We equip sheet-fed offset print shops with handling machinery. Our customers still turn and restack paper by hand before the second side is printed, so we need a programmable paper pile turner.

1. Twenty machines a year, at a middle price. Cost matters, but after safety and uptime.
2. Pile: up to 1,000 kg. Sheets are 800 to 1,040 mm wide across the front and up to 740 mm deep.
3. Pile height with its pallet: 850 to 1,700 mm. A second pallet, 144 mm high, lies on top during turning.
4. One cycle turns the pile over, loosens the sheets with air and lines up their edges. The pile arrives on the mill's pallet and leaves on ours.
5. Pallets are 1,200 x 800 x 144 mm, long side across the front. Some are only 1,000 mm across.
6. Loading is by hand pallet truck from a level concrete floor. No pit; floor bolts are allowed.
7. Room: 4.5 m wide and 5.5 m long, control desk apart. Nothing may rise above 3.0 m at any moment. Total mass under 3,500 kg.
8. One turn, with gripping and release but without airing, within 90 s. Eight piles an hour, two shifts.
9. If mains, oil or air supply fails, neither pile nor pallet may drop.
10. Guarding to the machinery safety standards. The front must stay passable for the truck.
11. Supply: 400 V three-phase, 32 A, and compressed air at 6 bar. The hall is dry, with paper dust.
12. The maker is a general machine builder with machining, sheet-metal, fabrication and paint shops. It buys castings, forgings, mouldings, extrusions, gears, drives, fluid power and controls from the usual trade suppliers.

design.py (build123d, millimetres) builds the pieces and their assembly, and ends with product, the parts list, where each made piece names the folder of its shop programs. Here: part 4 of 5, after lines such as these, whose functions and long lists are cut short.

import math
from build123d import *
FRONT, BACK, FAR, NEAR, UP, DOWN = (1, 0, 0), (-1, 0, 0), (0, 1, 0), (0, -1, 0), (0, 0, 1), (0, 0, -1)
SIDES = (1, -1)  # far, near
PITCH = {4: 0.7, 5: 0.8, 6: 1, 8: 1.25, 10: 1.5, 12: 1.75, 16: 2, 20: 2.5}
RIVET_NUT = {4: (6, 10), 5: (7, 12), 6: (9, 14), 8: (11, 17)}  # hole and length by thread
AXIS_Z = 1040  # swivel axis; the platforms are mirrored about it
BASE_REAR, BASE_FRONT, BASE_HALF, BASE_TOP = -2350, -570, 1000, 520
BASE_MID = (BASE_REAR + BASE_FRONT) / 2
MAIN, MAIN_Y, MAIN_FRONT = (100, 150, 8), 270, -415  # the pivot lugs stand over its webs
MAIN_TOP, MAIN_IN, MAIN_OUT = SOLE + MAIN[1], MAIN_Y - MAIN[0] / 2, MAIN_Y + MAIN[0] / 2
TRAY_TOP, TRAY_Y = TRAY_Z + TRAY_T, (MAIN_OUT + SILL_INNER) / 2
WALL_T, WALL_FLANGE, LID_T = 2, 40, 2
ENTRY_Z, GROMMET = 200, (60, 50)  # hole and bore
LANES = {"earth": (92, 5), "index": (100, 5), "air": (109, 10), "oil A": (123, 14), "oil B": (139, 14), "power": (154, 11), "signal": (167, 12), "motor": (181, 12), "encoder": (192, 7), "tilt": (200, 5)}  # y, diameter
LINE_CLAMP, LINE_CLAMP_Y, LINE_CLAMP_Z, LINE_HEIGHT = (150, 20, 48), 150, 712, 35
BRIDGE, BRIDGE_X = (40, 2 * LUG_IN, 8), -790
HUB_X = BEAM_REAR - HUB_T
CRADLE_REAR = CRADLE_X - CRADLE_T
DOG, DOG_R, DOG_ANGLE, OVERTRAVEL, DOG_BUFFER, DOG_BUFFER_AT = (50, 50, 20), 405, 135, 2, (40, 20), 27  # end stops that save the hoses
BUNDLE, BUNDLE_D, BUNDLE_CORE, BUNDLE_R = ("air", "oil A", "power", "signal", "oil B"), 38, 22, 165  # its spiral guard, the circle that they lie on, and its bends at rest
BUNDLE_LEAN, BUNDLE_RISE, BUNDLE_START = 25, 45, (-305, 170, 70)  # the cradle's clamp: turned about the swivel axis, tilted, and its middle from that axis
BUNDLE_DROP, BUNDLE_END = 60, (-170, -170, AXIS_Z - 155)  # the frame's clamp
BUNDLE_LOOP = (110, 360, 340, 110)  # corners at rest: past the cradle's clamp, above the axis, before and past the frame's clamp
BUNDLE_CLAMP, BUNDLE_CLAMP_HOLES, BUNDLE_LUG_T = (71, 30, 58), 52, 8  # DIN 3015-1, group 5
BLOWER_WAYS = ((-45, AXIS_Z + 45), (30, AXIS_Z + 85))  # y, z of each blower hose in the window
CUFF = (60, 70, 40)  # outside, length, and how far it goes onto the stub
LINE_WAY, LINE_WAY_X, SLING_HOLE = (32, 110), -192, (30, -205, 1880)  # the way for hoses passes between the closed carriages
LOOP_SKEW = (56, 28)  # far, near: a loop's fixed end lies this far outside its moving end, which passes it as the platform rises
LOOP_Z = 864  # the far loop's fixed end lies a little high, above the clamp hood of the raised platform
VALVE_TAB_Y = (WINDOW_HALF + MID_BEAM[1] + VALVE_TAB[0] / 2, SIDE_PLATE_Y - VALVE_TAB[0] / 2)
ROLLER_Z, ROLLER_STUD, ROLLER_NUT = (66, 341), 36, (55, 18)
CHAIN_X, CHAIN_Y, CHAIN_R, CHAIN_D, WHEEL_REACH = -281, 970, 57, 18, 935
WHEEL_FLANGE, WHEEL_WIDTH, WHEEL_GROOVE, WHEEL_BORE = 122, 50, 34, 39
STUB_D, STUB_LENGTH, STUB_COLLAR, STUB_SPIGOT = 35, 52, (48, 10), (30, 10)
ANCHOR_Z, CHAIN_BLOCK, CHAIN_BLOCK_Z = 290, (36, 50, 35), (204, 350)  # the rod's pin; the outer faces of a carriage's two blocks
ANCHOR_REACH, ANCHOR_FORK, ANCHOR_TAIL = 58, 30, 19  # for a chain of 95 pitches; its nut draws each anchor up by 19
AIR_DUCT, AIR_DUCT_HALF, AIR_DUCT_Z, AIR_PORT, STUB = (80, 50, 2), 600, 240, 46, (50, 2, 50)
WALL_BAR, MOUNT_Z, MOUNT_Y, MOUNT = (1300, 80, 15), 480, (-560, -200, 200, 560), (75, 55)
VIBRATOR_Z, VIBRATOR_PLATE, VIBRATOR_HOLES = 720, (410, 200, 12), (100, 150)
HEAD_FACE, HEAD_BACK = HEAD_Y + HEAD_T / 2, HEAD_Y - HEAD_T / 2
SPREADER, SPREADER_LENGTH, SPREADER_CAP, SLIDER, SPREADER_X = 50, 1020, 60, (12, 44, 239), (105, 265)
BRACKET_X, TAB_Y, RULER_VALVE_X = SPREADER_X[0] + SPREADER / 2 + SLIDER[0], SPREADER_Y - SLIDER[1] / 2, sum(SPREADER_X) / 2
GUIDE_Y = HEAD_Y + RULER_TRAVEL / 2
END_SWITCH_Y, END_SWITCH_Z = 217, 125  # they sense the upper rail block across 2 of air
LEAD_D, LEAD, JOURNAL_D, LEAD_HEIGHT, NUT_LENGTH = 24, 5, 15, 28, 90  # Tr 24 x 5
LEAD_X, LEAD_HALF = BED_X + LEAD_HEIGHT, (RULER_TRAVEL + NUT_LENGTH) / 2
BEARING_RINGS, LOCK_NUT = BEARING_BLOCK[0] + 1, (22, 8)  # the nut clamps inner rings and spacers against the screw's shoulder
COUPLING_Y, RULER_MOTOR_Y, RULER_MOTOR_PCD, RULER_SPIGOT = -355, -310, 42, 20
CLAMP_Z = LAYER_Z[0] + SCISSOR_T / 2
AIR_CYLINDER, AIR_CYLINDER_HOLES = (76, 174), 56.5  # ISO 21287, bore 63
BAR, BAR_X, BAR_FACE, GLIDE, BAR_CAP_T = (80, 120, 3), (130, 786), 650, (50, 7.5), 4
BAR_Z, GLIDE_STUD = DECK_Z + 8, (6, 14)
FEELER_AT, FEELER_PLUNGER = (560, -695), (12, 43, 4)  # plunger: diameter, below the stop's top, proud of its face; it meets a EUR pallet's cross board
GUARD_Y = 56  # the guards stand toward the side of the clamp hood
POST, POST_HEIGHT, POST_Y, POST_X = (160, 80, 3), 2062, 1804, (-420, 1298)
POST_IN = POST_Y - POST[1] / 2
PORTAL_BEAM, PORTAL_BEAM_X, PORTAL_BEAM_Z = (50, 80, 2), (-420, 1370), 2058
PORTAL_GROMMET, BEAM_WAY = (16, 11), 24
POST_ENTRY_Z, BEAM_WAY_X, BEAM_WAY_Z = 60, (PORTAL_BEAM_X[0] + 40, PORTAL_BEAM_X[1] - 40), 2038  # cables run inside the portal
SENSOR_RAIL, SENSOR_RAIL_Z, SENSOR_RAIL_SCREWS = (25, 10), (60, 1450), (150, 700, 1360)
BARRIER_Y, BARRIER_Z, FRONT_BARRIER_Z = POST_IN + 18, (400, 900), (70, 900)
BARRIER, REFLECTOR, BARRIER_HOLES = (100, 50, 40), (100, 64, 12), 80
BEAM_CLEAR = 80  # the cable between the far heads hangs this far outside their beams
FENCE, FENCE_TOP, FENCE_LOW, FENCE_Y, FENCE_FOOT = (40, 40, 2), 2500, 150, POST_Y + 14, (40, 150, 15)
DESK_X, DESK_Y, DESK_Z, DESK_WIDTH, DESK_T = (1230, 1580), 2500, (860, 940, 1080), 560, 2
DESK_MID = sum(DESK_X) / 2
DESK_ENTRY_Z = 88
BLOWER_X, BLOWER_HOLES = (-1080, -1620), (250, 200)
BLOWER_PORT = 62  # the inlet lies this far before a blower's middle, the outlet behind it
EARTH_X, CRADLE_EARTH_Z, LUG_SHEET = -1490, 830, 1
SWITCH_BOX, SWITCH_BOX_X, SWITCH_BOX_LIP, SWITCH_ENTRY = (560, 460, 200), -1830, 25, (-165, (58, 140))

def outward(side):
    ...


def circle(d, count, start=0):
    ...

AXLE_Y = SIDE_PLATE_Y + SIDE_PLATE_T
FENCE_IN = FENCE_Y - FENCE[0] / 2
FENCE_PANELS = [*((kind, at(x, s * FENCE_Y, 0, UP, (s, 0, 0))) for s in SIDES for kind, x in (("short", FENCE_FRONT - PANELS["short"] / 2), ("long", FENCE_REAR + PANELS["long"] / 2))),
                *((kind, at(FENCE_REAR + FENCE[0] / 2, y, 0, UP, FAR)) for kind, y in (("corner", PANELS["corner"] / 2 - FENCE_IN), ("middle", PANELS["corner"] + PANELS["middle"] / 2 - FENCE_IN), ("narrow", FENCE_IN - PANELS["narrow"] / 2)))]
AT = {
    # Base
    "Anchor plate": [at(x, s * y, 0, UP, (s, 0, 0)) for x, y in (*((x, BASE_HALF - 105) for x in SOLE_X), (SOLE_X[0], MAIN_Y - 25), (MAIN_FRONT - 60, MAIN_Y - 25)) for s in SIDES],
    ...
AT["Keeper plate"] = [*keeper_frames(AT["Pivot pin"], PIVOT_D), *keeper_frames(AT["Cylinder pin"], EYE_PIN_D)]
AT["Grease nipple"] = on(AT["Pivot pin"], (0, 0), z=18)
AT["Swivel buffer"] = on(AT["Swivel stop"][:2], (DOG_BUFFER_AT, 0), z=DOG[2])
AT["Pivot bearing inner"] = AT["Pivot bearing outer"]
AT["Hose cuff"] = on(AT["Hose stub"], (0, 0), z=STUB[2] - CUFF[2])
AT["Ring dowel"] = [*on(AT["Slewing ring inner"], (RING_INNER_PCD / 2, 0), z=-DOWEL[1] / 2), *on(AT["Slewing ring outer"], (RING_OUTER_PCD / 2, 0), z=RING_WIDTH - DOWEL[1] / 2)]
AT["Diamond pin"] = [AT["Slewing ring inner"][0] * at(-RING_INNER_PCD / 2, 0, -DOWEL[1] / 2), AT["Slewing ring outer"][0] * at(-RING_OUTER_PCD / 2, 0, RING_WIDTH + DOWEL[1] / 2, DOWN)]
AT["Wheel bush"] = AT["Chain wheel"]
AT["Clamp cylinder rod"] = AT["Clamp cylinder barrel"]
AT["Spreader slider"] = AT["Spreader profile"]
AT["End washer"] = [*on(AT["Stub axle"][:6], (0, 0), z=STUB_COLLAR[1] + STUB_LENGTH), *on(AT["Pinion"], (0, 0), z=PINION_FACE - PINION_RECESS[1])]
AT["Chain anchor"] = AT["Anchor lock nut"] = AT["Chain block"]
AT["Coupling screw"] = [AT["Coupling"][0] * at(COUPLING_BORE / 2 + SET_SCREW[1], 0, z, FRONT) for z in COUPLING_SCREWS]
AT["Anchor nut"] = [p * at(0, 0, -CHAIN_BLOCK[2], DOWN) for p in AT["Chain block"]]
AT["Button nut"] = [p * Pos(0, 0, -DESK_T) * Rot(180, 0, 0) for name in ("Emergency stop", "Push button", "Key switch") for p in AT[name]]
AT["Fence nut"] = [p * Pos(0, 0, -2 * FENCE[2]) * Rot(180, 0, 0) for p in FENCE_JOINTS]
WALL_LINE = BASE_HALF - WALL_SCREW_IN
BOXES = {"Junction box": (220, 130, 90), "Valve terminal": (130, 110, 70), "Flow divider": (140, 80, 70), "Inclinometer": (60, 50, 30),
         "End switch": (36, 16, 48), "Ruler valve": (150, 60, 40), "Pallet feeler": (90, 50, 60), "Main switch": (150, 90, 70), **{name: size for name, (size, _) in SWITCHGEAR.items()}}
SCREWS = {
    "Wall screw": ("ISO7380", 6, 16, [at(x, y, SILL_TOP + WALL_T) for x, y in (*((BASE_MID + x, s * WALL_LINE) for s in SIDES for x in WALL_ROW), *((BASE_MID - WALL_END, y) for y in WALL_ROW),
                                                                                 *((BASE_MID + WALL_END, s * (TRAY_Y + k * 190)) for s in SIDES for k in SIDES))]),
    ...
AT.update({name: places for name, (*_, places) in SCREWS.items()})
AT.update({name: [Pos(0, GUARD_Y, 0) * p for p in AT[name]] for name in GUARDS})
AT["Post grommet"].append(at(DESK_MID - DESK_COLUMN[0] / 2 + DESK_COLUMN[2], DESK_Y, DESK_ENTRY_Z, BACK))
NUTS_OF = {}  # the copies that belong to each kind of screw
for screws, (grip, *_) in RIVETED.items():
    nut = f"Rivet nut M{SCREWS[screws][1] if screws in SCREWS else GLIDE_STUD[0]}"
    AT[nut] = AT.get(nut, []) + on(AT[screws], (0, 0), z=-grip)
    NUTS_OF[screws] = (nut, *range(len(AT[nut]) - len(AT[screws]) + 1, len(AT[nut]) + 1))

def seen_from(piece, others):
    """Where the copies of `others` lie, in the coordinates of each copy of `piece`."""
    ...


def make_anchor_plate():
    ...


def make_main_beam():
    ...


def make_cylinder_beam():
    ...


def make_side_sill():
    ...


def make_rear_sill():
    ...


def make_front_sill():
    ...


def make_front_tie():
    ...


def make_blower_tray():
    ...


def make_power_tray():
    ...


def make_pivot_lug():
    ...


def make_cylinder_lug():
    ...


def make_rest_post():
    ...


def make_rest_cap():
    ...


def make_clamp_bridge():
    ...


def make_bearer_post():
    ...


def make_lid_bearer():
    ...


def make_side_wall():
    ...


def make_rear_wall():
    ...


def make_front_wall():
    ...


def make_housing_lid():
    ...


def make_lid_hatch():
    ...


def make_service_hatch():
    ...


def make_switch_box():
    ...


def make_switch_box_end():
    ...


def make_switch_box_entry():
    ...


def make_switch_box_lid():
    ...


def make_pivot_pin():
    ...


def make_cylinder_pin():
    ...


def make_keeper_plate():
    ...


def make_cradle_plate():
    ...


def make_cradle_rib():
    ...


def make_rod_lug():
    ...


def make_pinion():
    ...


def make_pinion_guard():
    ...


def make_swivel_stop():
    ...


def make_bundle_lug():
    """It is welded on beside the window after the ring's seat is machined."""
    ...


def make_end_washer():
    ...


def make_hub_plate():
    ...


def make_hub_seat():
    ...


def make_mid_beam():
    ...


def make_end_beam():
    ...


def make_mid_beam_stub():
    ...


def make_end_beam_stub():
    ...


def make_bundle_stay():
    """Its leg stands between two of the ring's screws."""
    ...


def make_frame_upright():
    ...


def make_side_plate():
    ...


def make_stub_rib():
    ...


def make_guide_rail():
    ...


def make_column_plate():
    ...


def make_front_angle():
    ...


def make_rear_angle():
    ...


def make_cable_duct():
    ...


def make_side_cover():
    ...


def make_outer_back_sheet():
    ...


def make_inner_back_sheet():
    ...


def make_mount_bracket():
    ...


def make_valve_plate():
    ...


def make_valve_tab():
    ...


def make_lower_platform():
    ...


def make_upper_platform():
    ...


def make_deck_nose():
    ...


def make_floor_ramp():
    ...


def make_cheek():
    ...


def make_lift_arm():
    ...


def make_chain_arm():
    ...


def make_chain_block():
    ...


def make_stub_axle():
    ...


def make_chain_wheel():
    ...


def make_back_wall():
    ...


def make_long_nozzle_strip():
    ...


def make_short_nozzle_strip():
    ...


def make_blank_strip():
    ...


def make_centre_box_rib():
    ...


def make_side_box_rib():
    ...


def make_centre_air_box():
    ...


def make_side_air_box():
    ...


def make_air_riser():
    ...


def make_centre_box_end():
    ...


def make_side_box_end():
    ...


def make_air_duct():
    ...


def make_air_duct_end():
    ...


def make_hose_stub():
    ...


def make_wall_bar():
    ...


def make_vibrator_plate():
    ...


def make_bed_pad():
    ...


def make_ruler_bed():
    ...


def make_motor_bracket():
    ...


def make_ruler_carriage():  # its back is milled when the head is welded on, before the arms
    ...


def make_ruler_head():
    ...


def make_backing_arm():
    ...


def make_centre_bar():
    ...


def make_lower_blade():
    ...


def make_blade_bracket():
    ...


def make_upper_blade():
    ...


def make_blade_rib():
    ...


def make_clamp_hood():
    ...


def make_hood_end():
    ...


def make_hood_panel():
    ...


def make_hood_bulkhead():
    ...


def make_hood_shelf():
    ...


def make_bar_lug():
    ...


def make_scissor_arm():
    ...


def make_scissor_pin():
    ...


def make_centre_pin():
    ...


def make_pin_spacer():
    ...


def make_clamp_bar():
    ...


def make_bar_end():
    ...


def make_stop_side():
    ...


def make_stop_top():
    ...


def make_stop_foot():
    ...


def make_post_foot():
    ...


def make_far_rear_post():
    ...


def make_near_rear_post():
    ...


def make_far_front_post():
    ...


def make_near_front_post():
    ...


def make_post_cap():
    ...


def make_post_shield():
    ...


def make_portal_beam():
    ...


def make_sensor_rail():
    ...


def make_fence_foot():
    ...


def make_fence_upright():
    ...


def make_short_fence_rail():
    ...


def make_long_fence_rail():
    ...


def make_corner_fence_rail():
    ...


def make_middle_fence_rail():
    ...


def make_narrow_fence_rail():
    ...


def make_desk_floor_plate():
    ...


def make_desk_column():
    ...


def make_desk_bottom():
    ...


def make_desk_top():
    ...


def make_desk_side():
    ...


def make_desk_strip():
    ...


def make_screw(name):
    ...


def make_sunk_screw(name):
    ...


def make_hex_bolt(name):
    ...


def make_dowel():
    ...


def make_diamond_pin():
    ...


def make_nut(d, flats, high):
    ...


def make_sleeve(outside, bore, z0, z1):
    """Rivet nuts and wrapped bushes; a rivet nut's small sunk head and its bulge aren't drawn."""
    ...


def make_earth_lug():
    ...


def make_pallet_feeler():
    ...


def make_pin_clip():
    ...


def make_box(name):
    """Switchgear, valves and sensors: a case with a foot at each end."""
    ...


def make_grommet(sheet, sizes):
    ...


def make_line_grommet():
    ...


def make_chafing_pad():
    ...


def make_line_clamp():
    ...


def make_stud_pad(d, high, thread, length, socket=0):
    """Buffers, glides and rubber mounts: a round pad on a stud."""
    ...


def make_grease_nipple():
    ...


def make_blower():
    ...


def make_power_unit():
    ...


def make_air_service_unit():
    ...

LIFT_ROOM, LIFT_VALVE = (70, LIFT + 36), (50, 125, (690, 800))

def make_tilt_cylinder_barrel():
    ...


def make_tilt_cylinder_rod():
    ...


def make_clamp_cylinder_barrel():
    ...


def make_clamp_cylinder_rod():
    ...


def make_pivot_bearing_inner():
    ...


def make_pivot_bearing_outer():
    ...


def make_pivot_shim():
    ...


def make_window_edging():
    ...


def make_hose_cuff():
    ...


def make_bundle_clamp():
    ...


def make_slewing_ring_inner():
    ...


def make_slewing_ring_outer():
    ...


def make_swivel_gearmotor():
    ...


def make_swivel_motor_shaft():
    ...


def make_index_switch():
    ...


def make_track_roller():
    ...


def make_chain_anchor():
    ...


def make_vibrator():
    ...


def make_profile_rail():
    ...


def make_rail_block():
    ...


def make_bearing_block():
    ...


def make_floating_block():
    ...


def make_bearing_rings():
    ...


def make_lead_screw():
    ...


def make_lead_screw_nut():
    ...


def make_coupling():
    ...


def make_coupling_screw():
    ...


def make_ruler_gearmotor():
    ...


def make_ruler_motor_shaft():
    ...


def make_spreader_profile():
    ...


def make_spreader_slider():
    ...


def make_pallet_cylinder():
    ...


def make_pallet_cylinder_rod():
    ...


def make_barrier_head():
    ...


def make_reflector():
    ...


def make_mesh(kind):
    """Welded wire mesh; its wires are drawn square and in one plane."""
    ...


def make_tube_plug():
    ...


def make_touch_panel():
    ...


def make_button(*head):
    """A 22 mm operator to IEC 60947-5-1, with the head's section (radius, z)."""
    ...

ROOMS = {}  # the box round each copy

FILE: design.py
def copies(name, shape):
    placed = [place * shape for place in AT[name]]
    ROOMS.update({f"{name}-{k}": copy.bounding_box(optimal=True) for k, copy in enumerate(placed, 1)} if name not in SCREWS else {})
    return placed


def every(*names):
    """Copies by name: "Cheek" is all of them, ("Cheek", 1, 2) those two."""
    return [f"{n[0]}-{k}" for n in ((n, *range(1, len(AT[n]) + 1)) if isinstance(n, str) else n for n in names) for k in n[1:]]


def place_of(copy):
    name, _, number = copy.rpartition("-")
    return AT[name][int(number) - 1]


def joined(kind, piece, *others):
    """A join wherever a copy of the piece meets one of the others."""
    def meet(a, b):
        least, second, _ = sorted(min(q, s) - max(p, r) for p, q, r, s in zip(a.min, a.max, b.min, b.max))
        return least > -0.2 and second > 1
    return [[a, b, kind] for a in every(piece) for b in every(*others) if meet(ROOMS[a], ROOMS[b])]


def welded(piece, *others):  # MAG fillet welds, stitched on sheet
    return joined("weld", piece, *others)


def put(way, travel, *names):
    return {"put": every(*names), "from": way, "travel": travel}


def fit(travel, *names, way=UP):
    """Each copy comes in along its own axis `way`."""
    ways = {}
    for copy in every(*names):
        ways.setdefault(tuple(round(v, 5) + 0 for v in (Location((0, 0, 0), place_of(copy).orientation) * Pos(*way)).position), []).append(copy)
    return [{"put": found, "from": axis, "travel": travel} for axis, found in ways.items()]


def screw(*names, past=5):
    return [step for n in names for step in fit(SCREWS[n if isinstance(n, str) else n[0]][2] + past, n)]


def rivet(*screws):
    return fit(20, *(NUTS_OF[name] for name in screws))


def one_by_one(name):
    return screw(*((name, k) for k in range(1, len(AT[name]) + 1)))


def group(name, *steps, way=None, travel=0, path=None):
    """Built aside, then put in as one."""
    return [{"group": name, "steps": list(steps)}, {"put": ["@" + name], **({"path": path} if path else {"from": way, "travel": travel})}]


def first(*names):
    return {"put": every(*names)}


def made(material, finish, *names):
    return {name: {"folder": name.lower().replace(" ", "_"), "material": material, "finish": finish} for name in names}


def bought(name, finish, grams, material="steel", **more):
    return {"bought": name, "finish": finish, "material": material, "grams": grams, **more}


def thread(male, d, z0, z1, pitch=None):
    return {"male": male, "d": d, "pitch": pitch or PITCH[d], "from": [0, 0, z0], "to": [0, 0, z1]}


def threads(piece, screws, start, depth):
    """The tapped holes of a bought unit, from `start` under each screw's head."""
    d = SCREWS[screws][1]
    near = [p for p in seen_from(piece, screws) if inside(piece + "-1", AT[piece][0] * p * Pos(0, 0, -start - 1))]
    return [{"male": False, "d": d, "pitch": PITCH[d], "from": list((p * Pos(0, 0, -start)).position), "to": list((p * Pos(0, 0, -start - depth)).position)} for p in near]


def inside(copy, place):
    return all(lo <= v <= hi for lo, v, hi in zip(ROOMS[copy].min, place.position, ROOMS[copy].max))


def cable(d, finish, *way, bend=4):
    """`way` names a body, then gives the corners that it carries, which are rounded to `bend` diameters; from body to body the cable hangs free."""
    runs, through = [], []
    for item in way:
        runs.append((item, [])) if isinstance(item, str) else runs[-1][1].append(Vector(*item))
    for body, spots in runs:
        legs = [b - a for a, b in zip(spots, spots[1:])]
        halves = [0, *(math.radians(a.get_angle(b)) / 2 for a, b in zip(legs, legs[1:])), 0]
        room = [0.98 * leg.length / max(math.tan(a) + math.tan(b), 1e-6) for leg, a, b in zip(legs, halves, halves[1:])]
        marks = [(spots[0], legs[0])]
        for k in (k for k in range(1, len(legs)) if halves[k] > 0.01):
            back, ahead, r = legs[k - 1].normalized(), legs[k].normalized(), min(bend * d, *room[k - 1:k + 1])
            reach, crown = r * math.tan(halves[k]), spots[k] + (ahead - back).normalized() * (r / math.cos(halves[k]) - r)
            marks += [(spots[k] - back * reach, back), *([(crown, back + ahead)] if halves[k] > 0.3 else []), (spots[k] + ahead * reach, ahead)]
        through += [[body, [round(v, 2) for v in spot], [round(v, 4) for v in heading.normalized()]] for spot, heading in (*marks, (spots[-1], legs[-1]))]
    return {"d": d, "finish": finish, "through": through}


# ---------------------------------------------------------------- chains, hoses and cables
# Hose fittings, glands, plugs and cable ties aren't drawn

POWER, SIGNAL, OIL, AIR, PALE, EARTH = "black rubber", "#55585c plastic", "#1d1d1f rubber", "#4d8fc4 plastic", "#cfcdb4 plastic", "#8fb82a plastic"


def leaf_chain(side, end):
    """A length of leaf chain LH1244, from the lower carriage round the upper (end 1) or lower wheel to the upper carriage; drawn round."""
    y, wheel = side * CHAIN_Y, AXIS_Z + end * WHEEL_REACH
    arc = [["frame", [CHAIN_X - CHAIN_R * math.cos(a), y, wheel + end * CHAIN_R * math.sin(a)], [math.sin(a), 0, end * math.cos(a)]] for a in (k * math.pi / 4 for k in range(5))]
    ends = ["lower", [CHAIN_X - CHAIN_R, y, CHAIN_BLOCK_Z[end > 0] + end * ANCHOR_REACH], [0, 0, end]], ["upper", [CHAIN_X + CHAIN_R, y, 2 * AXIS_Z - CHAIN_BLOCK_Z[end < 0] + end * ANCHOR_REACH], [0, 0, -end]]
    return {"d": CHAIN_D - 0.2, "finish": "blackened steel", "through": [ends[0], *arc, ends[1]]}


def top_of(name, x=0, y=0):
    return tuple((AT[name][0] * Pos(x, y, BOXES[name][2])).position)


def from_strip(grommet, place, run_to):
    """From the terminal strip out through the lower (0) or upper grommet, along x; place 8 is the middle of the bundle."""
    across, up = circle(34, 8, 22.5)[place] if place < 8 else (0, 0)
    _, y, z = AT["Wall grommet"][grommet].position + Vector(0, across, up)
    x, _, top = top_of("Terminal strip", 150 - 16 * place - 150 * grommet)
    rise = [] if grommet else [(x + 110, y, z + 62), (x + 190, y, z)] if x < -1800 else [(-1675, y, z + 62), (-1600, y, z)]
    return ["base", (x, y, top), (x, y, z + 62 * (1 - grommet)), *rise, (run_to, y, z)]


def link(a, b, shift, end=0):
    """The wires between two units in the switch box."""
    (x0, y0, z0), (x1, y1, z1), z = top_of(a, shift, 8), top_of(b, end), TRAY_TOP + SWITCH_BOX[2] - 12
    return cable(6, SIGNAL, "base", (x0, y0, z0), (x0, y0, z), (x1, y1, z), (x1, y1, z1))


LINE_X, LINE_Z, CROSSING = CRADLE_REAR - LINE_HEIGHT, MAIN_TOP + BRIDGE[2] + LINE_HEIGHT, -1248


def line(lane, finish, start, *end):
    """A hose or cable that crosses the far main beam, then the tilt axis in its lane. `start`: its place in the upper grommet, or its first corners."""
    y, d = LANES[lane]
    start = [*from_strip(1, start, y + CROSSING), (y + CROSSING, y, LINE_Z)] if isinstance(start, int) else start
    return cable(d, finish, *start, (-720, y, LINE_Z), (-620, y, 300), "cradle", (LINE_X, y, LINE_CLAMP_Z - 20), *end)


def up_to(lane, z):
    return LINE_X, LANES[lane][0], z


def past_bundle(lane):
    return [up_to(lane, 800), *((LINE_X - BUNDLE_D, LANES[lane][0], z) for z in (900, 1300))]


def bundle_way():
    """The middle of the bundle: up behind the cradle, through its window and clamp, over the blower hoses, and through the frame's clamp back under them."""
    (first, second), (past, above, before, after) = (clamp * Pos(0, 0, BUNDLE_CLAMP[2] / 2) for clamp in AT["Bundle clamp"]), BUNDLE_LOOP
    knee, crown = ((first * Pos(0, along)).position for along in ((LINE_X - BUNDLE_START[0]) / math.cos(math.radians(BUNDLE_RISE)), past))
    side, heel = ((second * Pos(0, along)).position for along in (-before, after))
    marks = cable(BUNDLE_D, POWER, "cradle", knee - Vector(0, 15, 150), knee, crown, (*BUNDLE_END[:2], AXIS_Z + above), side, heel, (heel.X + 20, 10, heel.Z), bend=BUNDLE_R / BUNDLE_D)["through"]
    return [["frame" if spot[2] < AXIS_Z - 20 and spot[0] > HUB_X else body, spot, heading] for body, spot, heading in marks]


def bundled(lane, finish, start, z, *end):
    """A line that goes on from its lane in the bundle, and leaves it at the height z, in front of the frame's far upright."""
    aside, last, marks = Vector(*circle(BUNDLE_CORE, len(BUNDLE), -90)[BUNDLE.index(lane)]), Vector(UP), []
    for body, spot, heading in bundle_way():
        ahead = Vector(heading)
        aside, last = aside - (last + ahead) * (aside.dot(ahead) / (1 + last.dot(ahead))), ahead
        marks.append([body, [round(v, 2) for v in Vector(spot) + aside], heading])
    before, out = line(lane, finish, start, up_to(lane, LINE_CLAMP_Z + 20)), Vector(*marks[-1][1])
    after = cable(before["d"], finish, "frame", out, out + last * 60, (out.X + 25, 220, z), (-72, 310, z), *end, bend=7)
    return {**before, "through": [*before["through"], *marks, *after["through"][1:]]}


def box_earth(number, shift):
    """From the terminal strip to the lug on the switch box's floor (0) or lid."""
    lug, z = AT["Box earth lug"][number], TRAY_TOP + 110
    (x, y, level), strip = (lug * Pos(20, 0, 3.2)).position, top_of("Terminal strip", shift, 12)
    return cable(5, EARTH, "base", strip, (*strip[:2], z), (x + 22, y, z), (x + 22, y, level), (x, y, level))


def to_near_bay(x, z, level):
    """Across the frame above the ruler's bed, down behind it, and out through the side plate."""
    y = 2 * (1010 - level) - 620
    return [(x, y + 140, z), (LINE_WAY_X, y, z), (LINE_WAY_X, y, level), (LINE_WAY_X, -AXLE_Y - 12, level)]


def loop_to_platform(y):
    """The free loop between a side cover and the lower carriage, on the far side."""
    out = y + LOOP_SKEW[0]
    return [(-60, out, LOOP_Z + 5), (0, out, LOOP_Z), "lower", (160, out, 610), (235, (out + y) / 2, 450), (50, y, 400), (-55, y, 372)]


def blue_loop(y, gap):
    out = y - LOOP_SKEW[1]
    return [(-60, out, 854 + gap), (20, out, 854 + gap), "lower", (280 + gap, out, 630), (260 + gap, (out + y) / 2, 490 - gap), (-75 + gap, y, 370 - gap), (-10 + gap, y, 190), (110, y, 128 + gap)]


def to_ruler(k):
    """From the near bay in a hanging loop under the bed to the carriage, and through the wall to the valve."""
    y, z = -857 - 10 * k, 1085 - 24 * k
    return [(-225, y + 152, 1310), (-225, y + 152, 1270), "ruler", (-225, y, 930), (-225, y, 868), (-48, y, 868), (-48, y, z), (60, y - 8 * k, z), (RULER_VALVE_X, y - 8 * k, z), (RULER_VALVE_X, HEAD_BACK - BOXES["Ruler valve"][2], z)]


def to_portal(side, y, z, across):
    """Out through a front wall and down to the floor; on the near side back along the housing and forward along the fence."""
    x, out = -465 + across, GUARD_Y - FENCE_IN + 40 + across
    round_about = [(x, -1020 - across, 8), (-2300 + across, -1020 - across, 8), (-2300 + across, out, 8), (-640, out, 8), (-530, out + 105, 8)]
    return [(-790, y, z), (-680, side * 672 + across, ENTRY_Z + 12), (x, side * 672 + across, ENTRY_Z + 12), (x, side * 790, 8), *(round_about if side < 0 else [])]


def through_portal(side):
    """Up the rear post, along the beam and down the front post."""
    y, beam, (x0, x1) = GUARD_Y + side * POST_Y, GUARD_Y + side * (POST_IN - 30), BEAM_WAY_X
    return [(POST_X[0], y - side * 165, 8), (POST_X[0], y - side * 100, POST_ENTRY_Z), (POST_X[0], y, POST_ENTRY_Z), (POST_X[0], y, 400), (x0, y, 1800), (x0, y, BEAM_WAY_Z), (x0, beam, BEAM_WAY_Z),
            (x1, beam, BEAM_WAY_Z), (x1, y, BEAM_WAY_Z), (x1, y, 1800)]


def to_rear_heads(side):
    y, x = GUARD_Y + side * BARRIER_Y, POST_X[0] + POST[0] / 2 + SENSOR_RAIL[1] + 6
    return [(x, y - side * 110, 8), (x, y, 120), (x, y, BARRIER_Z[0] - BARRIER[0] / 2)]


def to_clamp_valve(side, level):
    """From the side plate to the front of the valve block on a clamp cylinder."""
    return [(LINE_WAY_X, side * 1078, level), (CHAIN_X + LIFT_VALVE[0] / 2, side * 1078, level)]


(SWITCH_X, SWITCH_Y, SWITCH_Z), HALL_Y = top_of("Main switch"), GUARD_Y + FENCE_Y + 175
CABLES = [
    *(leaf_chain(side, end) for side in SIDES for end in SIDES),
    # Mains and air from the hall
    cable(16, POWER, "base", (-2600, HALL_Y + 60, 8), (SWITCH_X - 20, HALL_Y + 60, 8), (SWITCH_X - 20, SWITCH_Y - 40, 300), (SWITCH_X - 20, SWITCH_Y - 40, SWITCH_Z - 75)),
    cable(16, POWER, *from_strip(0, 8, -900), (-790, 475, 120), (-680, 672, ENTRY_Z - 8), (-470, 672, ENTRY_Z - 8), (-500, 800, 8), (-500, 1050, 8), (-620, 1210, 8), (-620, HALL_Y, 8), (SWITCH_X + 20, HALL_Y, 8),
          (SWITCH_X + 20, SWITCH_Y - 40, 300), (SWITCH_X + 20, SWITCH_Y - 40, SWITCH_Z - 75)),
    cable(13, AIR, "base", (-2600, HALL_Y + 30, 7), (-650, HALL_Y + 30, 7), (-650, 1200, 7), (-525, 1040, 7), (-525, 790, 7), (-492, 656, ENTRY_Z), (-690, 656, ENTRY_Z), (-800, 420, 300), (-1991, 420, 300), (-1991, -400, 219), (-1991, -590, 219)),
    # Desk and light barriers
    cable(9, SIGNAL, *from_strip(0, 2, -900), *to_portal(1, 480, 140, 3), *through_portal(1), (1300, GUARD_Y + POST_Y, 400), (1300, GUARD_Y + POST_Y, POST_ENTRY_Z), (1175, GUARD_Y + POST_Y, POST_ENTRY_Z),
          (1175, 1905, 16), (1175, 2000, 13), (1175, DESK_Y, 13), (1290, DESK_Y, DESK_ENTRY_Z), (DESK_MID, DESK_Y, DESK_ENTRY_Z), (DESK_MID, DESK_Y, DESK_Z[0] + 40), tuple((AT["Touch panel"][0] * Pos(0, -20, -40)).position), bend=3.5),
    *(cable(4, SIGNAL, "base", *(tuple((q * Pos(0, 0, z)).position) for q, z in ((AT["Touch panel"][0] * Pos(12 * k - 18, 30, 0), -40), (AT["Touch panel"][0] * Pos(12 * k - 18, 30, 0), -66 - 5 * k), (p, -66 - 5 * k), (p, -45))))
      for k, p in enumerate((*AT["Push button"][::-1], *AT["Key switch"], *AT["Emergency stop"]))),
    cable(5, SIGNAL, *from_strip(0, 1, -900), *to_portal(1, 493, 134, 15), (-425, 1000, 8), (-324, 1550, 8), *to_rear_heads(1)),
    cable(5, SIGNAL, *from_strip(0, 3, -1000), (-900, 400, 330), (-1010, -60, 350), (-990, -420, 330), *to_portal(-1, -500, 260, 8), *to_rear_heads(-1)),
    cable(5, SIGNAL, *from_strip(0, 4, -1010), (-910, 392, 330), (-1020, -60, 350), (-1000, -428, 330), *to_portal(-1, -515, 260, -8), *through_portal(-1), (POST_X[1], GUARD_Y - POST_Y, 1400),
          (POST_X[1], GUARD_Y - POST_Y, FRONT_BARRIER_Z[1] + 3), (POST_X[1], GUARD_Y - POST_IN, FRONT_BARRIER_Z[1] + 3)),
    cable(5, SIGNAL, "base", *((POST_X[1], GUARD_Y - y, z) for y, z in ((POST_IN, FRONT_BARRIER_Z[1] - 3), (POST_Y, FRONT_BARRIER_Z[1] - 3), (POST_Y, FRONT_BARRIER_Z[0]), (POST_IN, FRONT_BARRIER_Z[0])))),
    cable(6, PALE, "base", *((x, GUARD_Y + BARRIER_Y + aside, z) for x, aside, z in ((-310, 0, 933), (-310, 0, 1020), (-190, BEAM_CLEAR, 980), (-125, BEAM_CLEAR, 680), (-175, BEAM_CLEAR, 310), (-300, 0, 290), (-300, 0, 367))), bend=40),
    cable(6, PALE, "base", *((-324, GUARD_Y - BARRIER_Y, z) for z in (BARRIER_Z[1] - BARRIER[0] / 2, BARRIER_Z[0] + BARRIER[0] / 2))),
    # In the switch box
    *(link("Terminal strip", name, shift) for name, shift in (("Inverter", -164), ("PLC", -156), ("Ruler driver", 0), ("Power supply", 150), ("Motor starters", 158), ("Safety relay", 166), ("Ruler contactors", 138))),
    link("Ruler contactors", "Ruler driver", -30, 14),
    # Earth
    cable(5, EARTH, *from_strip(1, 6, EARTH_X), (EARTH_X, MAIN_OUT + 40, MAIN_TOP + 3.2), (EARTH_X, MAIN_Y + 20, MAIN_TOP + 3.2)),
    cable(5, EARTH, "frame", (-180, 477, 1070), (-180, VALVE_TAB_Y[0], 1070), (-213.8, VALVE_TAB_Y[0], 1030), (-213.8, VALVE_TAB_Y[0], AXIS_Z - 50)),
    box_earth(0, -100), box_earth(1, -45),
    line("earth", EARTH, 7, up_to("earth", 745), *((CRADLE_REAR - 3.2, LANES["earth"][0], CRADLE_EARTH_Z - z) for z in (45, 20))),
    # Pump, valves and blowers
    cable(11, POWER, *from_strip(0, 0, -1050), (-965, 560, 277), (-965, 685, 277)),
    cable(9, SIGNAL, *from_strip(0, 7, -1330), (-1220, 540, 315), (-1170, 600, 315), (-1170, 666, 315)),
    *(cable(10, POWER, *from_strip(0, place, -1480), (-1400 - 20 * k, 420, 100 + 14 * k), (-1406 - 14 * k, 400, 400), (-1406 - 14 * k, -380, 400), (x, -440, 400), (x, -500, 340), (x, -570, 340)) for k, (place, x) in enumerate(zip((6, 5), BLOWER_X))),
    cable(5, SIGNAL, "base", top_of("Terminal strip", -168, -12), (top_of("Terminal strip", -168)[0], 463, 176), (-1500, 463, 176), (-1450, 400, 260), (-1960, -520, 260), (-1975, -560, 235), (-1975, -590, 235)),
    *(cable(14, OIL, "base", (x, 655, 240), (x, 540, 240), (x - 200, 470, z), (end, 250, z), (end, 45, z)) for x, end, z in ((-1185, -1521, 273), (-1165, -1473, 309))),
    *(cable(STUB[0], "#70747a rubber", "base", (x - BLOWER_PORT, -495, 105), (x - BLOWER_PORT, -408, 105), *run, (-800, -s * 125, 270), (-760, -s * 125, 282), "cradle", (-570, -s * 165, 795), (-565, -s * 170, 850), (-540, -s * 45, way[1]),
            (CRADLE_REAR, *way), "frame", *((cuff * Pos(0, 0, z)).position for z in (CUFF[1], CUFF[2])), bend=3.4)
      for s, x, way, cuff, run in zip(SIDES, BLOWER_X, BLOWER_WAYS, AT["Hose cuff"], (((-1120, -290, 290), (-1030, -115, 305)), ((-1660, -290, 290), (-1400, -130, 280), (-1180, -40, 250), (-1000, 125, 262))))),
    # On the cradle
    line("index", SIGNAL, 0, up_to("index", 741), (-455, LANES["index"][0], 741), (-455, -209, 741), (-405, -209, 741)),
    line("motor", POWER, 3, *past_bundle("motor"), (-470, 100, 1480), (-470, 100, 1586)),
    line("encoder", SIGNAL, 4, *past_bundle("encoder"), (-475, 160, 1560), (-493, 160, 1800), (-493, 78, 1800)),
    line("tilt", SIGNAL, 5, up_to("tilt", 800), (-600, 235, 870), (-600, 300, 870), (-450, 300, 870), (-450, 300, 925)),
    # From the base to the turning frame, in the bundle with its spiral guard. Its ends are clamped at half swivel, with no twist; the loop takes the swivel by bending.
    # Between the clamps the lines are laid up with two turns, so that each keeps its length; the lay isn't drawn
    {"d": BUNDLE_D, "finish": "black plastic", "through": bundle_way()},
    bundled("air", AIR, ["base", (-1991, -690, 219), (-1991, -750, 219), (-2074, -750, 219), (-2074, 109, 219), (-1100, 109, 219), (-950, 109, LINE_Z)], 925, (-72, 600, 925), (-72, 780, 1090), (-155, 780, 1090)),
    *(bundled(lane, OIL, ["base", *((LANES[lane][0] + CROSSING, *p) for p in ((655, 240), (420, 240), (300, LINE_Z), (LANES[lane][0], LINE_Z)))], z, (-72, end - 90, z), (-72, end, 935), (-155, end, 935))
      for lane, z, end in (("oil A", 905, 650), ("oil B", 887, 700))),
    *(bundled(lane, finish, place, z, (-92, end - 50, z), (-92, end, 1095), (-135, end, 1095)) for lane, finish, place, z, end in (("power", POWER, 1, 870, 500), ("signal", SIGNAL, 2, 855, 525))),
    cable(9, SIGNAL, "frame", (-180, 697, 1110), (-180, 742, 1110)),
    *(cable(9, POWER, "frame", (-135, 560, 1110 + s * 28), (-100, 560, 1110 + s * 28), (-100, 560, 1110 + s * 160), (-100, 400, AXIS_Z + s * 330), (-100, 400, AXIS_Z + s * 600), (-195, 300, AXIS_Z + s * VIBRATOR_Z), (-195, 35, AXIS_Z + s * VIBRATOR_Z))
      for s in SIDES),
    # Clamp cylinders: oil from the flow divider, and the cable of encoder and pressure sensor
    *(cable(14, OIL, "frame", (LINE_WAY_X, 747, z), (LINE_WAY_X, 810, z), (LINE_WAY_X, 880, level), *to_clamp_valve(1, level)) for z, level in ((975, 1030), (940, 1012))),
    *(cable(14, OIL, "frame", (-155, y, 975), (-98, y, 975), (-98, y - 150, z), *to_near_bay(-98, z, level), *to_clamp_valve(-1, level)) for y, z, level in ((725, 1216, 1030), (625, 1198, 1012))),
    cable(5, SIGNAL, "frame", (LINE_WAY_X, 680, 1175), (LINE_WAY_X, 680, 1200), (LINE_WAY_X, 895, 1200), (LINE_WAY_X, 895, 1082), *to_clamp_valve(1, 1082)),
    cable(5, SIGNAL, "frame", (-165, 640, 1175), (-165, 640, 1228), (-84, 520, 1228), *to_near_bay(-84, 1228, 1082), *to_clamp_valve(-1, 1082)),
    # Pallet clamp: two air lines and the reed switches' cable in a round energy chain, which bends sideways too; its links aren't drawn
    cable(28, "black plastic", "frame", *loop_to_platform(1033), bend=5),
    *(cable(6, finish, "frame", (LINE_WAY_X, start, z), (LINE_WAY_X, AXLE_Y + 30, z), (-150, y + LOOP_SKEW[0], z), (-130, y + LOOP_SKEW[0], LOOP_Z + 10), *loop_to_platform(y), (-55, y, 193), (600, y, 193), (700, y + 45, 193), (end, y + 45, 193), (end, y + 45, CLAMP_Z + AIR_CYLINDER[0] / 2), bend=23)
      for finish, start, y, z, end in ((AIR, 872, 1041, 1072, 800), (AIR, 872, 1033, 1061, 915), (SIGNAL, 697, 1025, 1049, 860))),
    # Pallet feeler
    *(cable(8, AIR, "frame", (-155, 830 + gap, 1135), (-84, 830 + gap, 1135), (-84, 700, 1196 + gap), *to_near_bay(-84, 1196 + gap, 1046 + gap), (-152 + gap, -1055, 1046 + gap), (-135 + gap, -1050, 860 + gap), *blue_loop(-1030, gap),
            (200, -900, 125 + gap), (300, -815 - gap, 55), *((FEELER_AT[0] - 5 + gap, *p) for p in ((-815 - gap, 50), (FEELER_AT[1], 50), (FEELER_AT[1], top_of("Pallet feeler")[2]))), bend=18) for gap in (0, 11)),
    # Side ruler
    cable(8, POWER, "frame", (-135, 500, 1140), (-58, 500, 1140), (-58, -84, 1140), (LEAD_X, -84, AXIS_Z), (LEAD_X, RULER_MOTOR_Y + 190, AXIS_Z)),
    *(cable(5, SIGNAL, "frame", (-135, 585 + 12 * k, 1140), (x, 585 + 12 * k, 1140), (x, 500, 1205), (x, y, 1205), (x, y, AXIS_Z + END_SWITCH_Z + 5 + 3 * k))
      for k, (x, y) in enumerate(((-62, GUIDE_Y + END_SWITCH_Y), (-70, GUIDE_Y - END_SWITCH_Y)))),
    cable(8, AIR, "frame", (-155, 790, 1135), (-72, 790, 1135), (-72, 700, 1230), (-72, -440, 1230), (-150, -500, 1230), (-225, -570, 1310), *to_ruler(0)),
    cable(6, SIGNAL, "frame", (-135, 660, 1140), (-58, 660, 1140), (-58, 560, 1230), (-58, -455, 1230), (-150, -525, 1230), (-237, -590, 1310), *to_ruler(1)),
    *(cable(d, finish, "ruler", (RULER_VALVE_X, y, AXIS_Z + s * 75), (RULER_VALVE_X, y, AXIS_Z + s * 105), (x + s * SPREADER / 2, y, AXIS_Z + s * 105))
      for x, s in zip(SPREADER_X, SIDES) for d, finish, y in ((6, AIR, -800), (6, AIR, -808), (4, SIGNAL, -816))),
]


def wall_screw(number):
    """It comes down inside the housing and in under the wall's upper flange."""
    x, y, _ = AT["Wall screw"][number - 1].position
    inward = [0, -math.copysign(WALL_FLANGE, y), 0] if abs(abs(y) - WALL_LINE) < 1 else [math.copysign(WALL_FLANGE, BASE_MID - x), 0, 0]
    return {"put": [f"Wall screw-{number}"], "path": [[0, 0, 20], inward, [0, 0, BASE_TOP]]}

def fence_parts(number):
    kind = FENCE_PANELS[number][0].capitalize()
    k, two = [name for name, _ in FENCE_PANELS[:number + 1]].count(kind.lower()), (2 * number + 1, 2 * number + 2)
    return ("Fence upright", *two), ("Fence foot", *two), (f"{kind} fence rail", 2 * k - 1, 2 * k), (f"{kind} mesh", k), ("Tube plug", *two)


def fence_panel(number):
    uprights, feet, rails, mesh, plugs = fence_parts(number)
    return group(f"fence panel {number + 1}", first(feet), put(UP, 50, uprights), put(UP, FENCE_TOP, rails), *fit(50, mesh), put(UP, 30, plugs), way=UP, travel=FENCE_TOP + 100)


def into_upright(copy):
    """A screw or nut comes from inside the guarded room, and through the hole opposite its own."""
    place = place_of(copy)
    axis = place.z_axis.direction
    aside = Vector(1, 0, 0) if abs(axis.Y) > 0.5 else Vector(0, -math.copysign(1, place.position.Y), 0)
    return {"put": [copy], "path": [list(axis * 60), list(aside * 60), [0, 0, FENCE_TOP]]}


def portal_post(number, name):
    return group(name.lower(), first(("Post foot", number)), put(UP, 100, name), put(UP, 50, ("Post cap", number)), way=UP, travel=2200)


def platform(name, hand):
    two, four = ((1, 2), (1, 2, 3, 4)) if hand > 0 else ((3, 4), (5, 6, 7, 8))
    return group(name.lower(), first(name), *(put(FRONT, 240, ("Deck nose", k)) for k in two), put((0, 0, hand), 100, ("Cheek", *two)),
                 *fit(70, ("Track roller", *four)), *fit(30, ("Roller nut", *four)), way=(0, 0, -hand), travel=420)


def chain_anchor(number, side):
    """It goes through its block with its lock nut on; the other nut comes in through the arm's notch."""
    axis = AT["Chain anchor"][number - 1].z_axis.direction
    return [*group(f"chain anchor {number}", first(("Chain anchor", number)), *fit(60, ("Anchor lock nut", number), way=DOWN), way=tuple(axis), travel=60),
            {"put": [f"Anchor nut-{number}"], "path": [list(axis * (-ANCHOR_TAIL - 2)), [0, side * 100, 0]]}]


def chain_arm(name, number, carriage, *stub):
    side, ends = SIDES[number - 1], (2 * carriage - 1, 2 * carriage)
    return group(f"{name.lower()} {number}", first((name, number)), *([put(outward(-side), 40, ("Stub axle", *stub))] if stub else []), put(outward(-side), 70, ("Chain block", *ends)),
                 *(step for k in ends for step in chain_anchor(k, side)), path=[[0, side * 66, 0], [45, 0, 0], [0, side * 200, 0]] if stub else [[0, side * 250, 0]])


if __name__ == "__main__":
    assembly = Compound(children=[
        *copies("Anchor plate", make_anchor_plate()),  # Anchor plate
        *copies("Main beam", make_main_beam()),  # Main beam
        *copies("Cylinder beam", make_cylinder_beam()),  # Cylinder beam
        *copies("Side sill", make_side_sill()),  # Side sill
        *copies("Rear sill", make_rear_sill()),  # Rear sill
        *copies("Front sill", make_front_sill()),  # Front sill
        *copies("Front tie", make_front_tie()),  # Front tie
        *copies("Blower tray", make_blower_tray()),  # Blower tray
        *copies("Power tray", make_power_tray()),  # Power tray
        *copies("Pivot lug", make_pivot_lug()),  # Pivot lug
        *copies("Cylinder lug", make_cylinder_lug()),  # Cylinder lug
        *copies("Rest post", make_rest_post()),  # Rest post
        *copies("Rest cap", make_rest_cap()),  # Rest cap
        *copies("Rest bolt", make_hex_bolt("Rest bolt")),  # Rest bolt
        *copies("Rest nut", make_nut(20, 30, 10)),  # Rest nut
        *copies("Clamp bridge", make_clamp_bridge()),  # Clamp bridge
        *copies("Line clamp", make_line_clamp()),  # Line clamp
        *copies("Bearer post", make_bearer_post()),  # Bearer post
        *copies("Lid bearer", make_lid_bearer()),  # Lid bearer
        *copies("Side wall", make_side_wall()),  # Side wall
        *copies("Rear wall", make_rear_wall()),  # Rear wall
        *copies("Front wall", make_front_wall()),  # Front wall
        *copies("Housing lid", make_housing_lid()),  # Housing lid
        *copies("Service hatch", make_service_hatch()),  # Service hatch
        *copies("Lid hatch", make_lid_hatch()),  # Lid hatch
        *copies("Blower", make_blower()),  # Blower
        *copies("Power unit", make_power_unit()),  # Power unit
        *copies("Air service unit", make_air_service_unit()),  # Air service unit
        *copies("Switch box", make_switch_box()),  # Switch box
        *copies("Switch box end", make_switch_box_end()),  # Switch box end
        *copies("Switch box entry", make_switch_box_entry()),  # Switch box entry
        *copies("Switch box lid", make_switch_box_lid()),  # Switch box lid
        *copies("PLC", make_box("PLC")),  # PLC
        *copies("Power supply", make_box("Power supply")),  # Power supply
        *copies("Safety relay", make_box("Safety relay")),  # Safety relay
        *copies("Inverter", make_box("Inverter")),  # Inverter
        *copies("Ruler driver", make_box("Ruler driver")),  # Ruler driver
        *copies("Motor starters", make_box("Motor starters")),  # Motor starters
        *copies("Ruler contactors", make_box("Ruler contactors")),  # Ruler contactors
        *copies("Terminal strip", make_box("Terminal strip")),  # Terminal strip
        *copies("Wall grommet", make_grommet(WALL_T, GROMMET)),  # Wall grommet
        *copies("Earth lug", make_earth_lug()),  # Earth lug
        *copies("Box earth lug", make_earth_lug()),  # Box earth lug
        *copies("Pivot pin", make_pivot_pin()),  # Pivot pin
        *copies("Cylinder pin", make_cylinder_pin()),  # Cylinder pin
        *copies("Pivot bearing outer", make_pivot_bearing_outer()),  # Pivot bearing outer
        *copies("Pivot bearing inner", make_pivot_bearing_inner()),  # Pivot bearing inner
        *copies("Pivot shim", make_pivot_shim()),  # Pivot shim
        *copies("Tilt cylinder barrel", make_tilt_cylinder_barrel()),  # Tilt cylinder barrel
        *copies("Tilt cylinder rod", make_tilt_cylinder_rod()),  # Tilt cylinder rod
        *copies("Cradle plate", make_cradle_plate()),  # Cradle plate
        *copies("Cradle rib", make_cradle_rib()),  # Cradle rib
        *copies("Rod lug", make_rod_lug()),  # Rod lug
        *copies("Inclinometer", make_box("Inclinometer")),  # Inclinometer
        *copies("Slewing ring inner", make_slewing_ring_inner()),  # Slewing ring inner
        *copies("Slewing ring outer", make_slewing_ring_outer()),  # Slewing ring outer
        *copies("Ring dowel", make_dowel()),  # Ring dowel
        *copies("Diamond pin", make_diamond_pin()),  # Diamond pin
        *copies("Window edging", make_window_edging()),  # Window edging
        *copies("Bundle lug", make_bundle_lug()),  # Bundle lug
        *copies("Bundle stay", make_bundle_stay()),  # Bundle stay
        *copies("Bundle clamp", make_bundle_clamp()),  # Bundle clamp
        *copies("Swivel gearmotor", make_swivel_gearmotor()),  # Swivel gearmotor
        *copies("Swivel motor shaft", make_swivel_motor_shaft()),  # Swivel motor shaft
        *copies("Pinion", make_pinion()),  # Pinion
        *copies("Pinion guard", make_pinion_guard()),  # Pinion guard
        *copies("Index switch", make_index_switch()),  # Index switch
        *copies("Swivel stop", make_swivel_stop()),  # Swivel stop
        *copies("Hub plate", make_hub_plate()),  # Hub plate
        *copies("Hub seat", make_hub_seat()),  # Hub seat
        *copies("Mid beam", make_mid_beam()),  # Mid beam
        *copies("End beam", make_end_beam()),  # End beam
        *copies("Mid beam stub", make_mid_beam_stub()),  # Mid beam stub
        *copies("End beam stub", make_end_beam_stub()),  # End beam stub
        *copies("Frame upright", make_frame_upright()),  # Frame upright
        *copies("Side plate", make_side_plate()),  # Side plate
        *copies("Line grommet", make_line_grommet()),  # Line grommet
        *copies("Stub rib", make_stub_rib()),  # Stub rib
        *copies("Guide rail", make_guide_rail()),  # Guide rail
        *copies("Column plate", make_column_plate()),  # Column plate
        *copies("Front angle", make_front_angle()),  # Front angle
        *copies("Chafing pad", make_chafing_pad()),  # Chafing pad
        *copies("Rear angle", make_rear_angle()),  # Rear angle
        *copies("Cable duct", make_cable_duct()),  # Cable duct
        *copies("Side cover", make_side_cover()),  # Side cover
        *copies("Outer back sheet", make_outer_back_sheet()),  # Outer back sheet
        *copies("Inner back sheet", make_inner_back_sheet()),  # Inner back sheet
        *copies("Mount bracket", make_mount_bracket()),  # Mount bracket
        *copies("Valve tab", make_valve_tab()),  # Valve tab
        *copies("Valve plate", make_valve_plate()),  # Valve plate
        *copies("Junction box", make_box("Junction box")),  # Junction box
        *copies("Valve terminal", make_box("Valve terminal")),  # Valve terminal
        *copies("Flow divider", make_box("Flow divider")),  # Flow divider
        *copies("Lower platform", make_lower_platform()),  # Lower platform
        *copies("Upper platform", make_upper_platform()),  # Upper platform
        *copies("Deck nose", make_deck_nose()),  # Deck nose
        *copies("Floor ramp", make_floor_ramp()),  # Floor ramp
        *copies("Cheek", make_cheek()),  # Cheek
        *copies("Track roller", make_track_roller()),  # Track roller
        *copies("Roller nut", make_nut(ROLLER_STUD, *ROLLER_NUT)),  # Roller nut
        *copies("Lift arm", make_lift_arm()),  # Lift arm
        *copies("Chain arm", make_chain_arm()),  # Chain arm
        *copies("Chain block", make_chain_block()),  # Chain block
        *copies("Stub axle", make_stub_axle()),  # Stub axle
        *copies("Chain wheel", make_chain_wheel()),  # Chain wheel
        *copies("Clamp cylinder barrel", make_clamp_cylinder_barrel()),  # Clamp cylinder barrel
        *copies("Back wall", make_back_wall()),  # Back wall
        *copies("Long nozzle strip", make_long_nozzle_strip()),  # Long nozzle strip
        *copies("Short nozzle strip", make_short_nozzle_strip()),  # Short nozzle strip
        *copies("Blank strip", make_blank_strip()),  # Blank strip
        *copies("Centre box rib", make_centre_box_rib()),  # Centre box rib
        *copies("Side box rib", make_side_box_rib()),  # Side box rib
        *copies("Air riser", make_air_riser()),  # Air riser
        *copies("Centre air box", make_centre_air_box()),  # Centre air box
        *copies("Side air box", make_side_air_box()),  # Side air box
        *copies("Centre box end", make_centre_box_end()),  # Centre box end
        *copies("Side box end", make_side_box_end()),  # Side box end
        *copies("Air duct", make_air_duct()),  # Air duct
        *copies("Air duct end", make_air_duct_end()),  # Air duct end
        *copies("Hose stub", make_hose_stub()),  # Hose stub
        *copies("Hose cuff", make_hose_cuff()),  # Hose cuff
        *copies("Wall bar", make_wall_bar()),  # Wall bar
        *copies("Rubber mount", make_stud_pad(*MOUNT, 12, 14, 18)),  # Rubber mount
        *copies("Vibrator plate", make_vibrator_plate()),  # Vibrator plate
        *copies("Vibrator", make_vibrator()),  # Vibrator
        *copies("Bed pad", make_bed_pad()),  # Bed pad
        *copies("Ruler bed", make_ruler_bed()),  # Ruler bed
        *copies("Motor bracket", make_motor_bracket()),  # Motor bracket
        *copies("Profile rail", make_profile_rail()),  # Profile rail
        *copies("Rail block", make_rail_block()),  # Rail block
        *copies("Bearing block", make_bearing_block()),  # Bearing block
        *copies("Bearing rings", make_bearing_rings()),  # Bearing rings
        *copies("Floating block", make_floating_block()),  # Floating block
        *copies("Bearing lock nut", make_nut(JOURNAL_D, *LOCK_NUT)),  # Bearing lock nut
        *copies("Lead screw", make_lead_screw()),  # Lead screw
        *copies("Lead screw nut", make_lead_screw_nut()),  # Lead screw nut
        *copies("Coupling", make_coupling()),  # Coupling
        *copies("Ruler gearmotor", make_ruler_gearmotor()),  # Ruler gearmotor
        *copies("Ruler motor shaft", make_ruler_motor_shaft()),  # Ruler motor shaft
        *copies("End switch", make_box("End switch")),  # End switch
        *copies("Ruler carriage", make_ruler_carriage()),  # Ruler carriage
        *copies("Ruler head", make_ruler_head()),  # Ruler head
        *copies("Backing arm", make_backing_arm()),  # Backing arm
        *copies("Ruler valve", make_box("Ruler valve")),  # Ruler valve
        *copies("Spreader profile", make_spreader_profile()),  # Spreader profile
        *copies("Lower blade", make_lower_blade()),  # Lower blade
        *copies("Upper blade", make_upper_blade()),  # Upper blade
        *copies("Centre bar", make_centre_bar()),  # Centre bar
        *copies("Blade bracket", make_blade_bracket()),  # Blade bracket
        *copies("Blade rib", make_blade_rib()),  # Blade rib
        *copies("Clamp hood", make_clamp_hood()),  # Clamp hood
        *copies("Hood end", make_hood_end()),  # Hood end
        *copies("Hood bulkhead", make_hood_bulkhead()),  # Hood bulkhead
        *copies("Hood shelf", make_hood_shelf()),  # Hood shelf
        *copies("Hood panel", make_hood_panel()),  # Hood panel
        *copies("Pallet cylinder", make_pallet_cylinder()),  # Pallet cylinder
        *copies("Pallet cylinder rod", make_pallet_cylinder_rod()),  # Pallet cylinder rod
        *copies("Scissor arm", make_scissor_arm()),  # Scissor arm
        *copies("Scissor pin", make_scissor_pin()),  # Scissor pin
        *copies("Centre pin", make_centre_pin()),  # Centre pin
        *copies("Pin spacer", make_pin_spacer()),  # Pin spacer
        *copies("Pin clip", make_pin_clip()),  # Pin clip
        *copies("Clamp bar", make_clamp_bar()),  # Clamp bar
        *copies("Bar end", make_bar_end()),  # Bar end
        *copies("Bar lug", make_bar_lug()),  # Bar lug
        *copies("Glide", make_stud_pad(*GLIDE, *GLIDE_STUD)),  # Glide
        *copies("Stop side", make_stop_side()),  # Stop side
        *copies("Stop top", make_stop_top()),  # Stop top
        *copies("Pallet feeler", make_pallet_feeler()),  # Pallet feeler
        *copies("Stop foot", make_stop_foot()),  # Stop foot
        *copies("Post foot", make_post_foot()),  # Post foot
        *copies("Far rear post", make_far_rear_post()),  # Far rear post
        *copies("Near rear post", make_near_rear_post()),  # Near rear post
        *copies("Far front post", make_far_front_post()),  # Far front post
        *copies("Near front post", make_near_front_post()),  # Near front post
        *copies("Post cap", make_post_cap()),  # Post cap
        *copies("Post shield", make_post_shield()),  # Post shield
        *copies("Portal beam", make_portal_beam()),  # Portal beam
        *copies("Post grommet", make_grommet(POST[2], PORTAL_GROMMET)),  # Post grommet
        *copies("Beam grommet", make_grommet(PORTAL_BEAM[2], PORTAL_GROMMET)),  # Beam grommet
        *copies("Sensor rail", make_sensor_rail()),  # Sensor rail
        *copies("Barrier head", make_barrier_head()),  # Barrier head
        *copies("Reflector", make_reflector()),  # Reflector
        *copies("Fence foot", make_fence_foot()),  # Fence foot
        *copies("Fence upright", make_fence_upright()),  # Fence upright
        *copies("Tube plug", make_tube_plug()),  # Tube plug
        *copies("Short fence rail", make_short_fence_rail()),  # Short fence rail
        *copies("Long fence rail", make_long_fence_rail()),  # Long fence rail
        *copies("Corner fence rail", make_corner_fence_rail()),  # Corner fence rail
        *copies("Middle fence rail", make_middle_fence_rail()),  # Middle fence rail
        *copies("Narrow fence rail", make_narrow_fence_rail()),  # Narrow fence rail
        *copies("Short mesh", make_mesh("short")),  # Short mesh
        *copies("Long mesh", make_mesh("long")),  # Long mesh
        *copies("Corner mesh", make_mesh("corner")),  # Corner mesh
        *copies("Middle mesh", make_mesh("middle")),  # Middle mesh
        *copies("Narrow mesh", make_mesh("narrow")),  # Narrow mesh
        *copies("Desk floor plate", make_desk_floor_plate()),  # Desk floor plate
        *copies("Desk column", make_desk_column()),  # Desk column
        *copies("Desk bottom", make_desk_bottom()),  # Desk bottom
        *copies("Desk top", make_desk_top()),  # Desk top
        *copies("Desk side", make_desk_side()),  # Desk side
        *copies("Desk strip", make_desk_strip()),  # Desk strip
        *copies("Touch panel", make_touch_panel()),  # Touch panel
        *copies("Emergency stop", make_button((15, 0), (15, 16), (20, 18), (20, 32, 8), (0, 32))),  # Emergency stop
        *copies("Push button", make_button((15, 0), (15, 10), (11, 10), (11, 13), (0, 13))),  # Push button
        *copies("Key switch", make_button((15, 0), (15, 12), (10, 14), (9, 32, 3), (0, 32))),  # Key switch
        *copies("Main switch", make_box("Main switch")),  # Main switch
        *copies("Keeper plate", make_keeper_plate()),  # Keeper plate
        *copies("Grease nipple", make_grease_nipple()),  # Grease nipple
        *copies("Swivel buffer", make_stud_pad(*DOG_BUFFER, 10, 11)),  # Swivel buffer
        *copies("Wheel bush", make_sleeve(WHEEL_BORE, STUB_D, 0, WHEEL_WIDTH)),  # Wheel bush
        *copies("Clamp cylinder rod", make_clamp_cylinder_rod()),  # Clamp cylinder rod
        *copies("Spreader slider", make_spreader_slider()),  # Spreader slider
        *copies("End washer", make_end_washer()),  # End washer
        *copies("Chain anchor", make_chain_anchor()),  # Chain anchor
        *copies("Coupling screw", make_coupling_screw()),  # Coupling screw
        *copies("Anchor nut", make_nut(16, 24, 14.8)),  # Anchor nut
        *copies("Anchor lock nut", make_nut(16, 24, 8)),  # Anchor lock nut
        *copies("Button nut", make_nut(22, 27, 6)),  # Button nut
        *copies("Fence nut", make_nut(6, 10, 5.2)),  # Fence nut
        *copies("Wall screw", make_screw("Wall screw")),  # Wall screw
        *copies("Lid screw", make_screw("Lid screw")),  # Lid screw
        *copies("Hatch screw", make_screw("Hatch screw")),  # Hatch screw
        *copies("Lid hatch screw", make_screw("Lid hatch screw")),  # Lid hatch screw
        *copies("Unit screw", make_screw("Unit screw")),  # Unit screw
        *copies("Switchgear screw", make_screw("Switchgear screw")),  # Switchgear screw
        *copies("Box screw", make_screw("Box screw")),  # Box screw
        *copies("Box earth screw", make_screw("Box earth screw")),  # Box earth screw
        *copies("Box lid screw", make_screw("Box lid screw")),  # Box lid screw
        *copies("Keeper screw", make_screw("Keeper screw")),  # Keeper screw
        *copies("Inner ring screw", make_screw("Inner ring screw")),  # Inner ring screw
        *copies("Outer ring screw", make_screw("Outer ring screw")),  # Outer ring screw
        *copies("Gearmotor screw", make_screw("Gearmotor screw")),  # Gearmotor screw
        *copies("Bundle clamp screw", make_screw("Bundle clamp screw")),  # Bundle clamp screw
        *copies("End screw, thread lock", make_screw("End screw, thread lock")),  # End screw, thread lock
        *copies("Line clamp screw", make_screw("Line clamp screw")),  # Line clamp screw
        *copies("Inclinometer screw", make_screw("Inclinometer screw")),  # Inclinometer screw
        *copies("Arm screw", make_screw("Arm screw")),  # Arm screw
        *copies("Cover screw", make_screw("Cover screw")),  # Cover screw
        *copies("Back sheet screw, thread lock", make_screw("Back sheet screw, thread lock")),  # Back sheet screw, thread lock
        *copies("Valve screw", make_screw("Valve screw")),  # Valve screw
        *copies("Valve plate screw", make_screw("Valve plate screw")),  # Valve plate screw
        *copies("Earth screw", make_screw("Earth screw")),  # Earth screw
        *copies("Mount screw", make_screw("Mount screw")),  # Mount screw
        *copies("Vibrator screw, thread lock", make_screw("Vibrator screw, thread lock")),  # Vibrator screw, thread lock
        *copies("Rail screw", make_screw("Rail screw")),  # Rail screw
        *copies("Bearing screw", make_screw("Bearing screw")),  # Bearing screw
        *copies("Bed screw", make_screw("Bed screw")),  # Bed screw
        *copies("Bracket screw", make_screw("Bracket screw")),  # Bracket screw
        *copies("Ruler motor screw", make_screw("Ruler motor screw")),  # Ruler motor screw
        *copies("Switch screw", make_screw("Switch screw")),  # Switch screw
        *copies("Block screw", make_screw("Block screw")),  # Block screw
        *copies("Nut screw", make_screw("Nut screw")),  # Nut screw
        *copies("Spreader screw", make_sunk_screw("Spreader screw")),  # Spreader screw
        *copies("Centre bar screw", make_screw("Centre bar screw")),  # Centre bar screw
        *copies("Blade screw, thread lock", make_screw("Blade screw, thread lock")),  # Blade screw, thread lock
        *copies("Ruler valve screw", make_screw("Ruler valve screw")),  # Ruler valve screw
        *copies("Pallet cylinder screw", make_screw("Pallet cylinder screw")),  # Pallet cylinder screw
        *copies("Hood screw", make_screw("Hood screw")),  # Hood screw
        *copies("Hood panel screw", make_screw("Hood panel screw")),  # Hood panel screw
        *copies("Feeler screw", make_screw("Feeler screw")),  # Feeler screw
        *copies("Stop screw", make_screw("Stop screw")),  # Stop screw
        *copies("Shield screw", make_screw("Shield screw")),  # Shield screw
        *copies("Beam screw", make_screw("Beam screw")),  # Beam screw
        *copies("Sensor rail screw", make_screw("Sensor rail screw")),  # Sensor rail screw
        *copies("Barrier screw", make_screw("Barrier screw")),  # Barrier screw
        *copies("Post barrier screw", make_screw("Post barrier screw")),  # Post barrier screw
        *copies("Fence bolt", make_screw("Fence bolt")),  # Fence bolt
        *copies("Fence screw", make_screw("Fence screw")),  # Fence screw
        *copies("Main switch screw", make_screw("Main switch screw")),  # Main switch screw
        *copies("Desk screw", make_screw("Desk screw")),  # Desk screw
        *copies("Panel screw", make_screw("Panel screw")),  # Panel screw
        *copies("Rivet nut M6", make_sleeve(RIVET_NUT[6][0], 6, -RIVET_NUT[6][1], 0)),  # Rivet nut M6
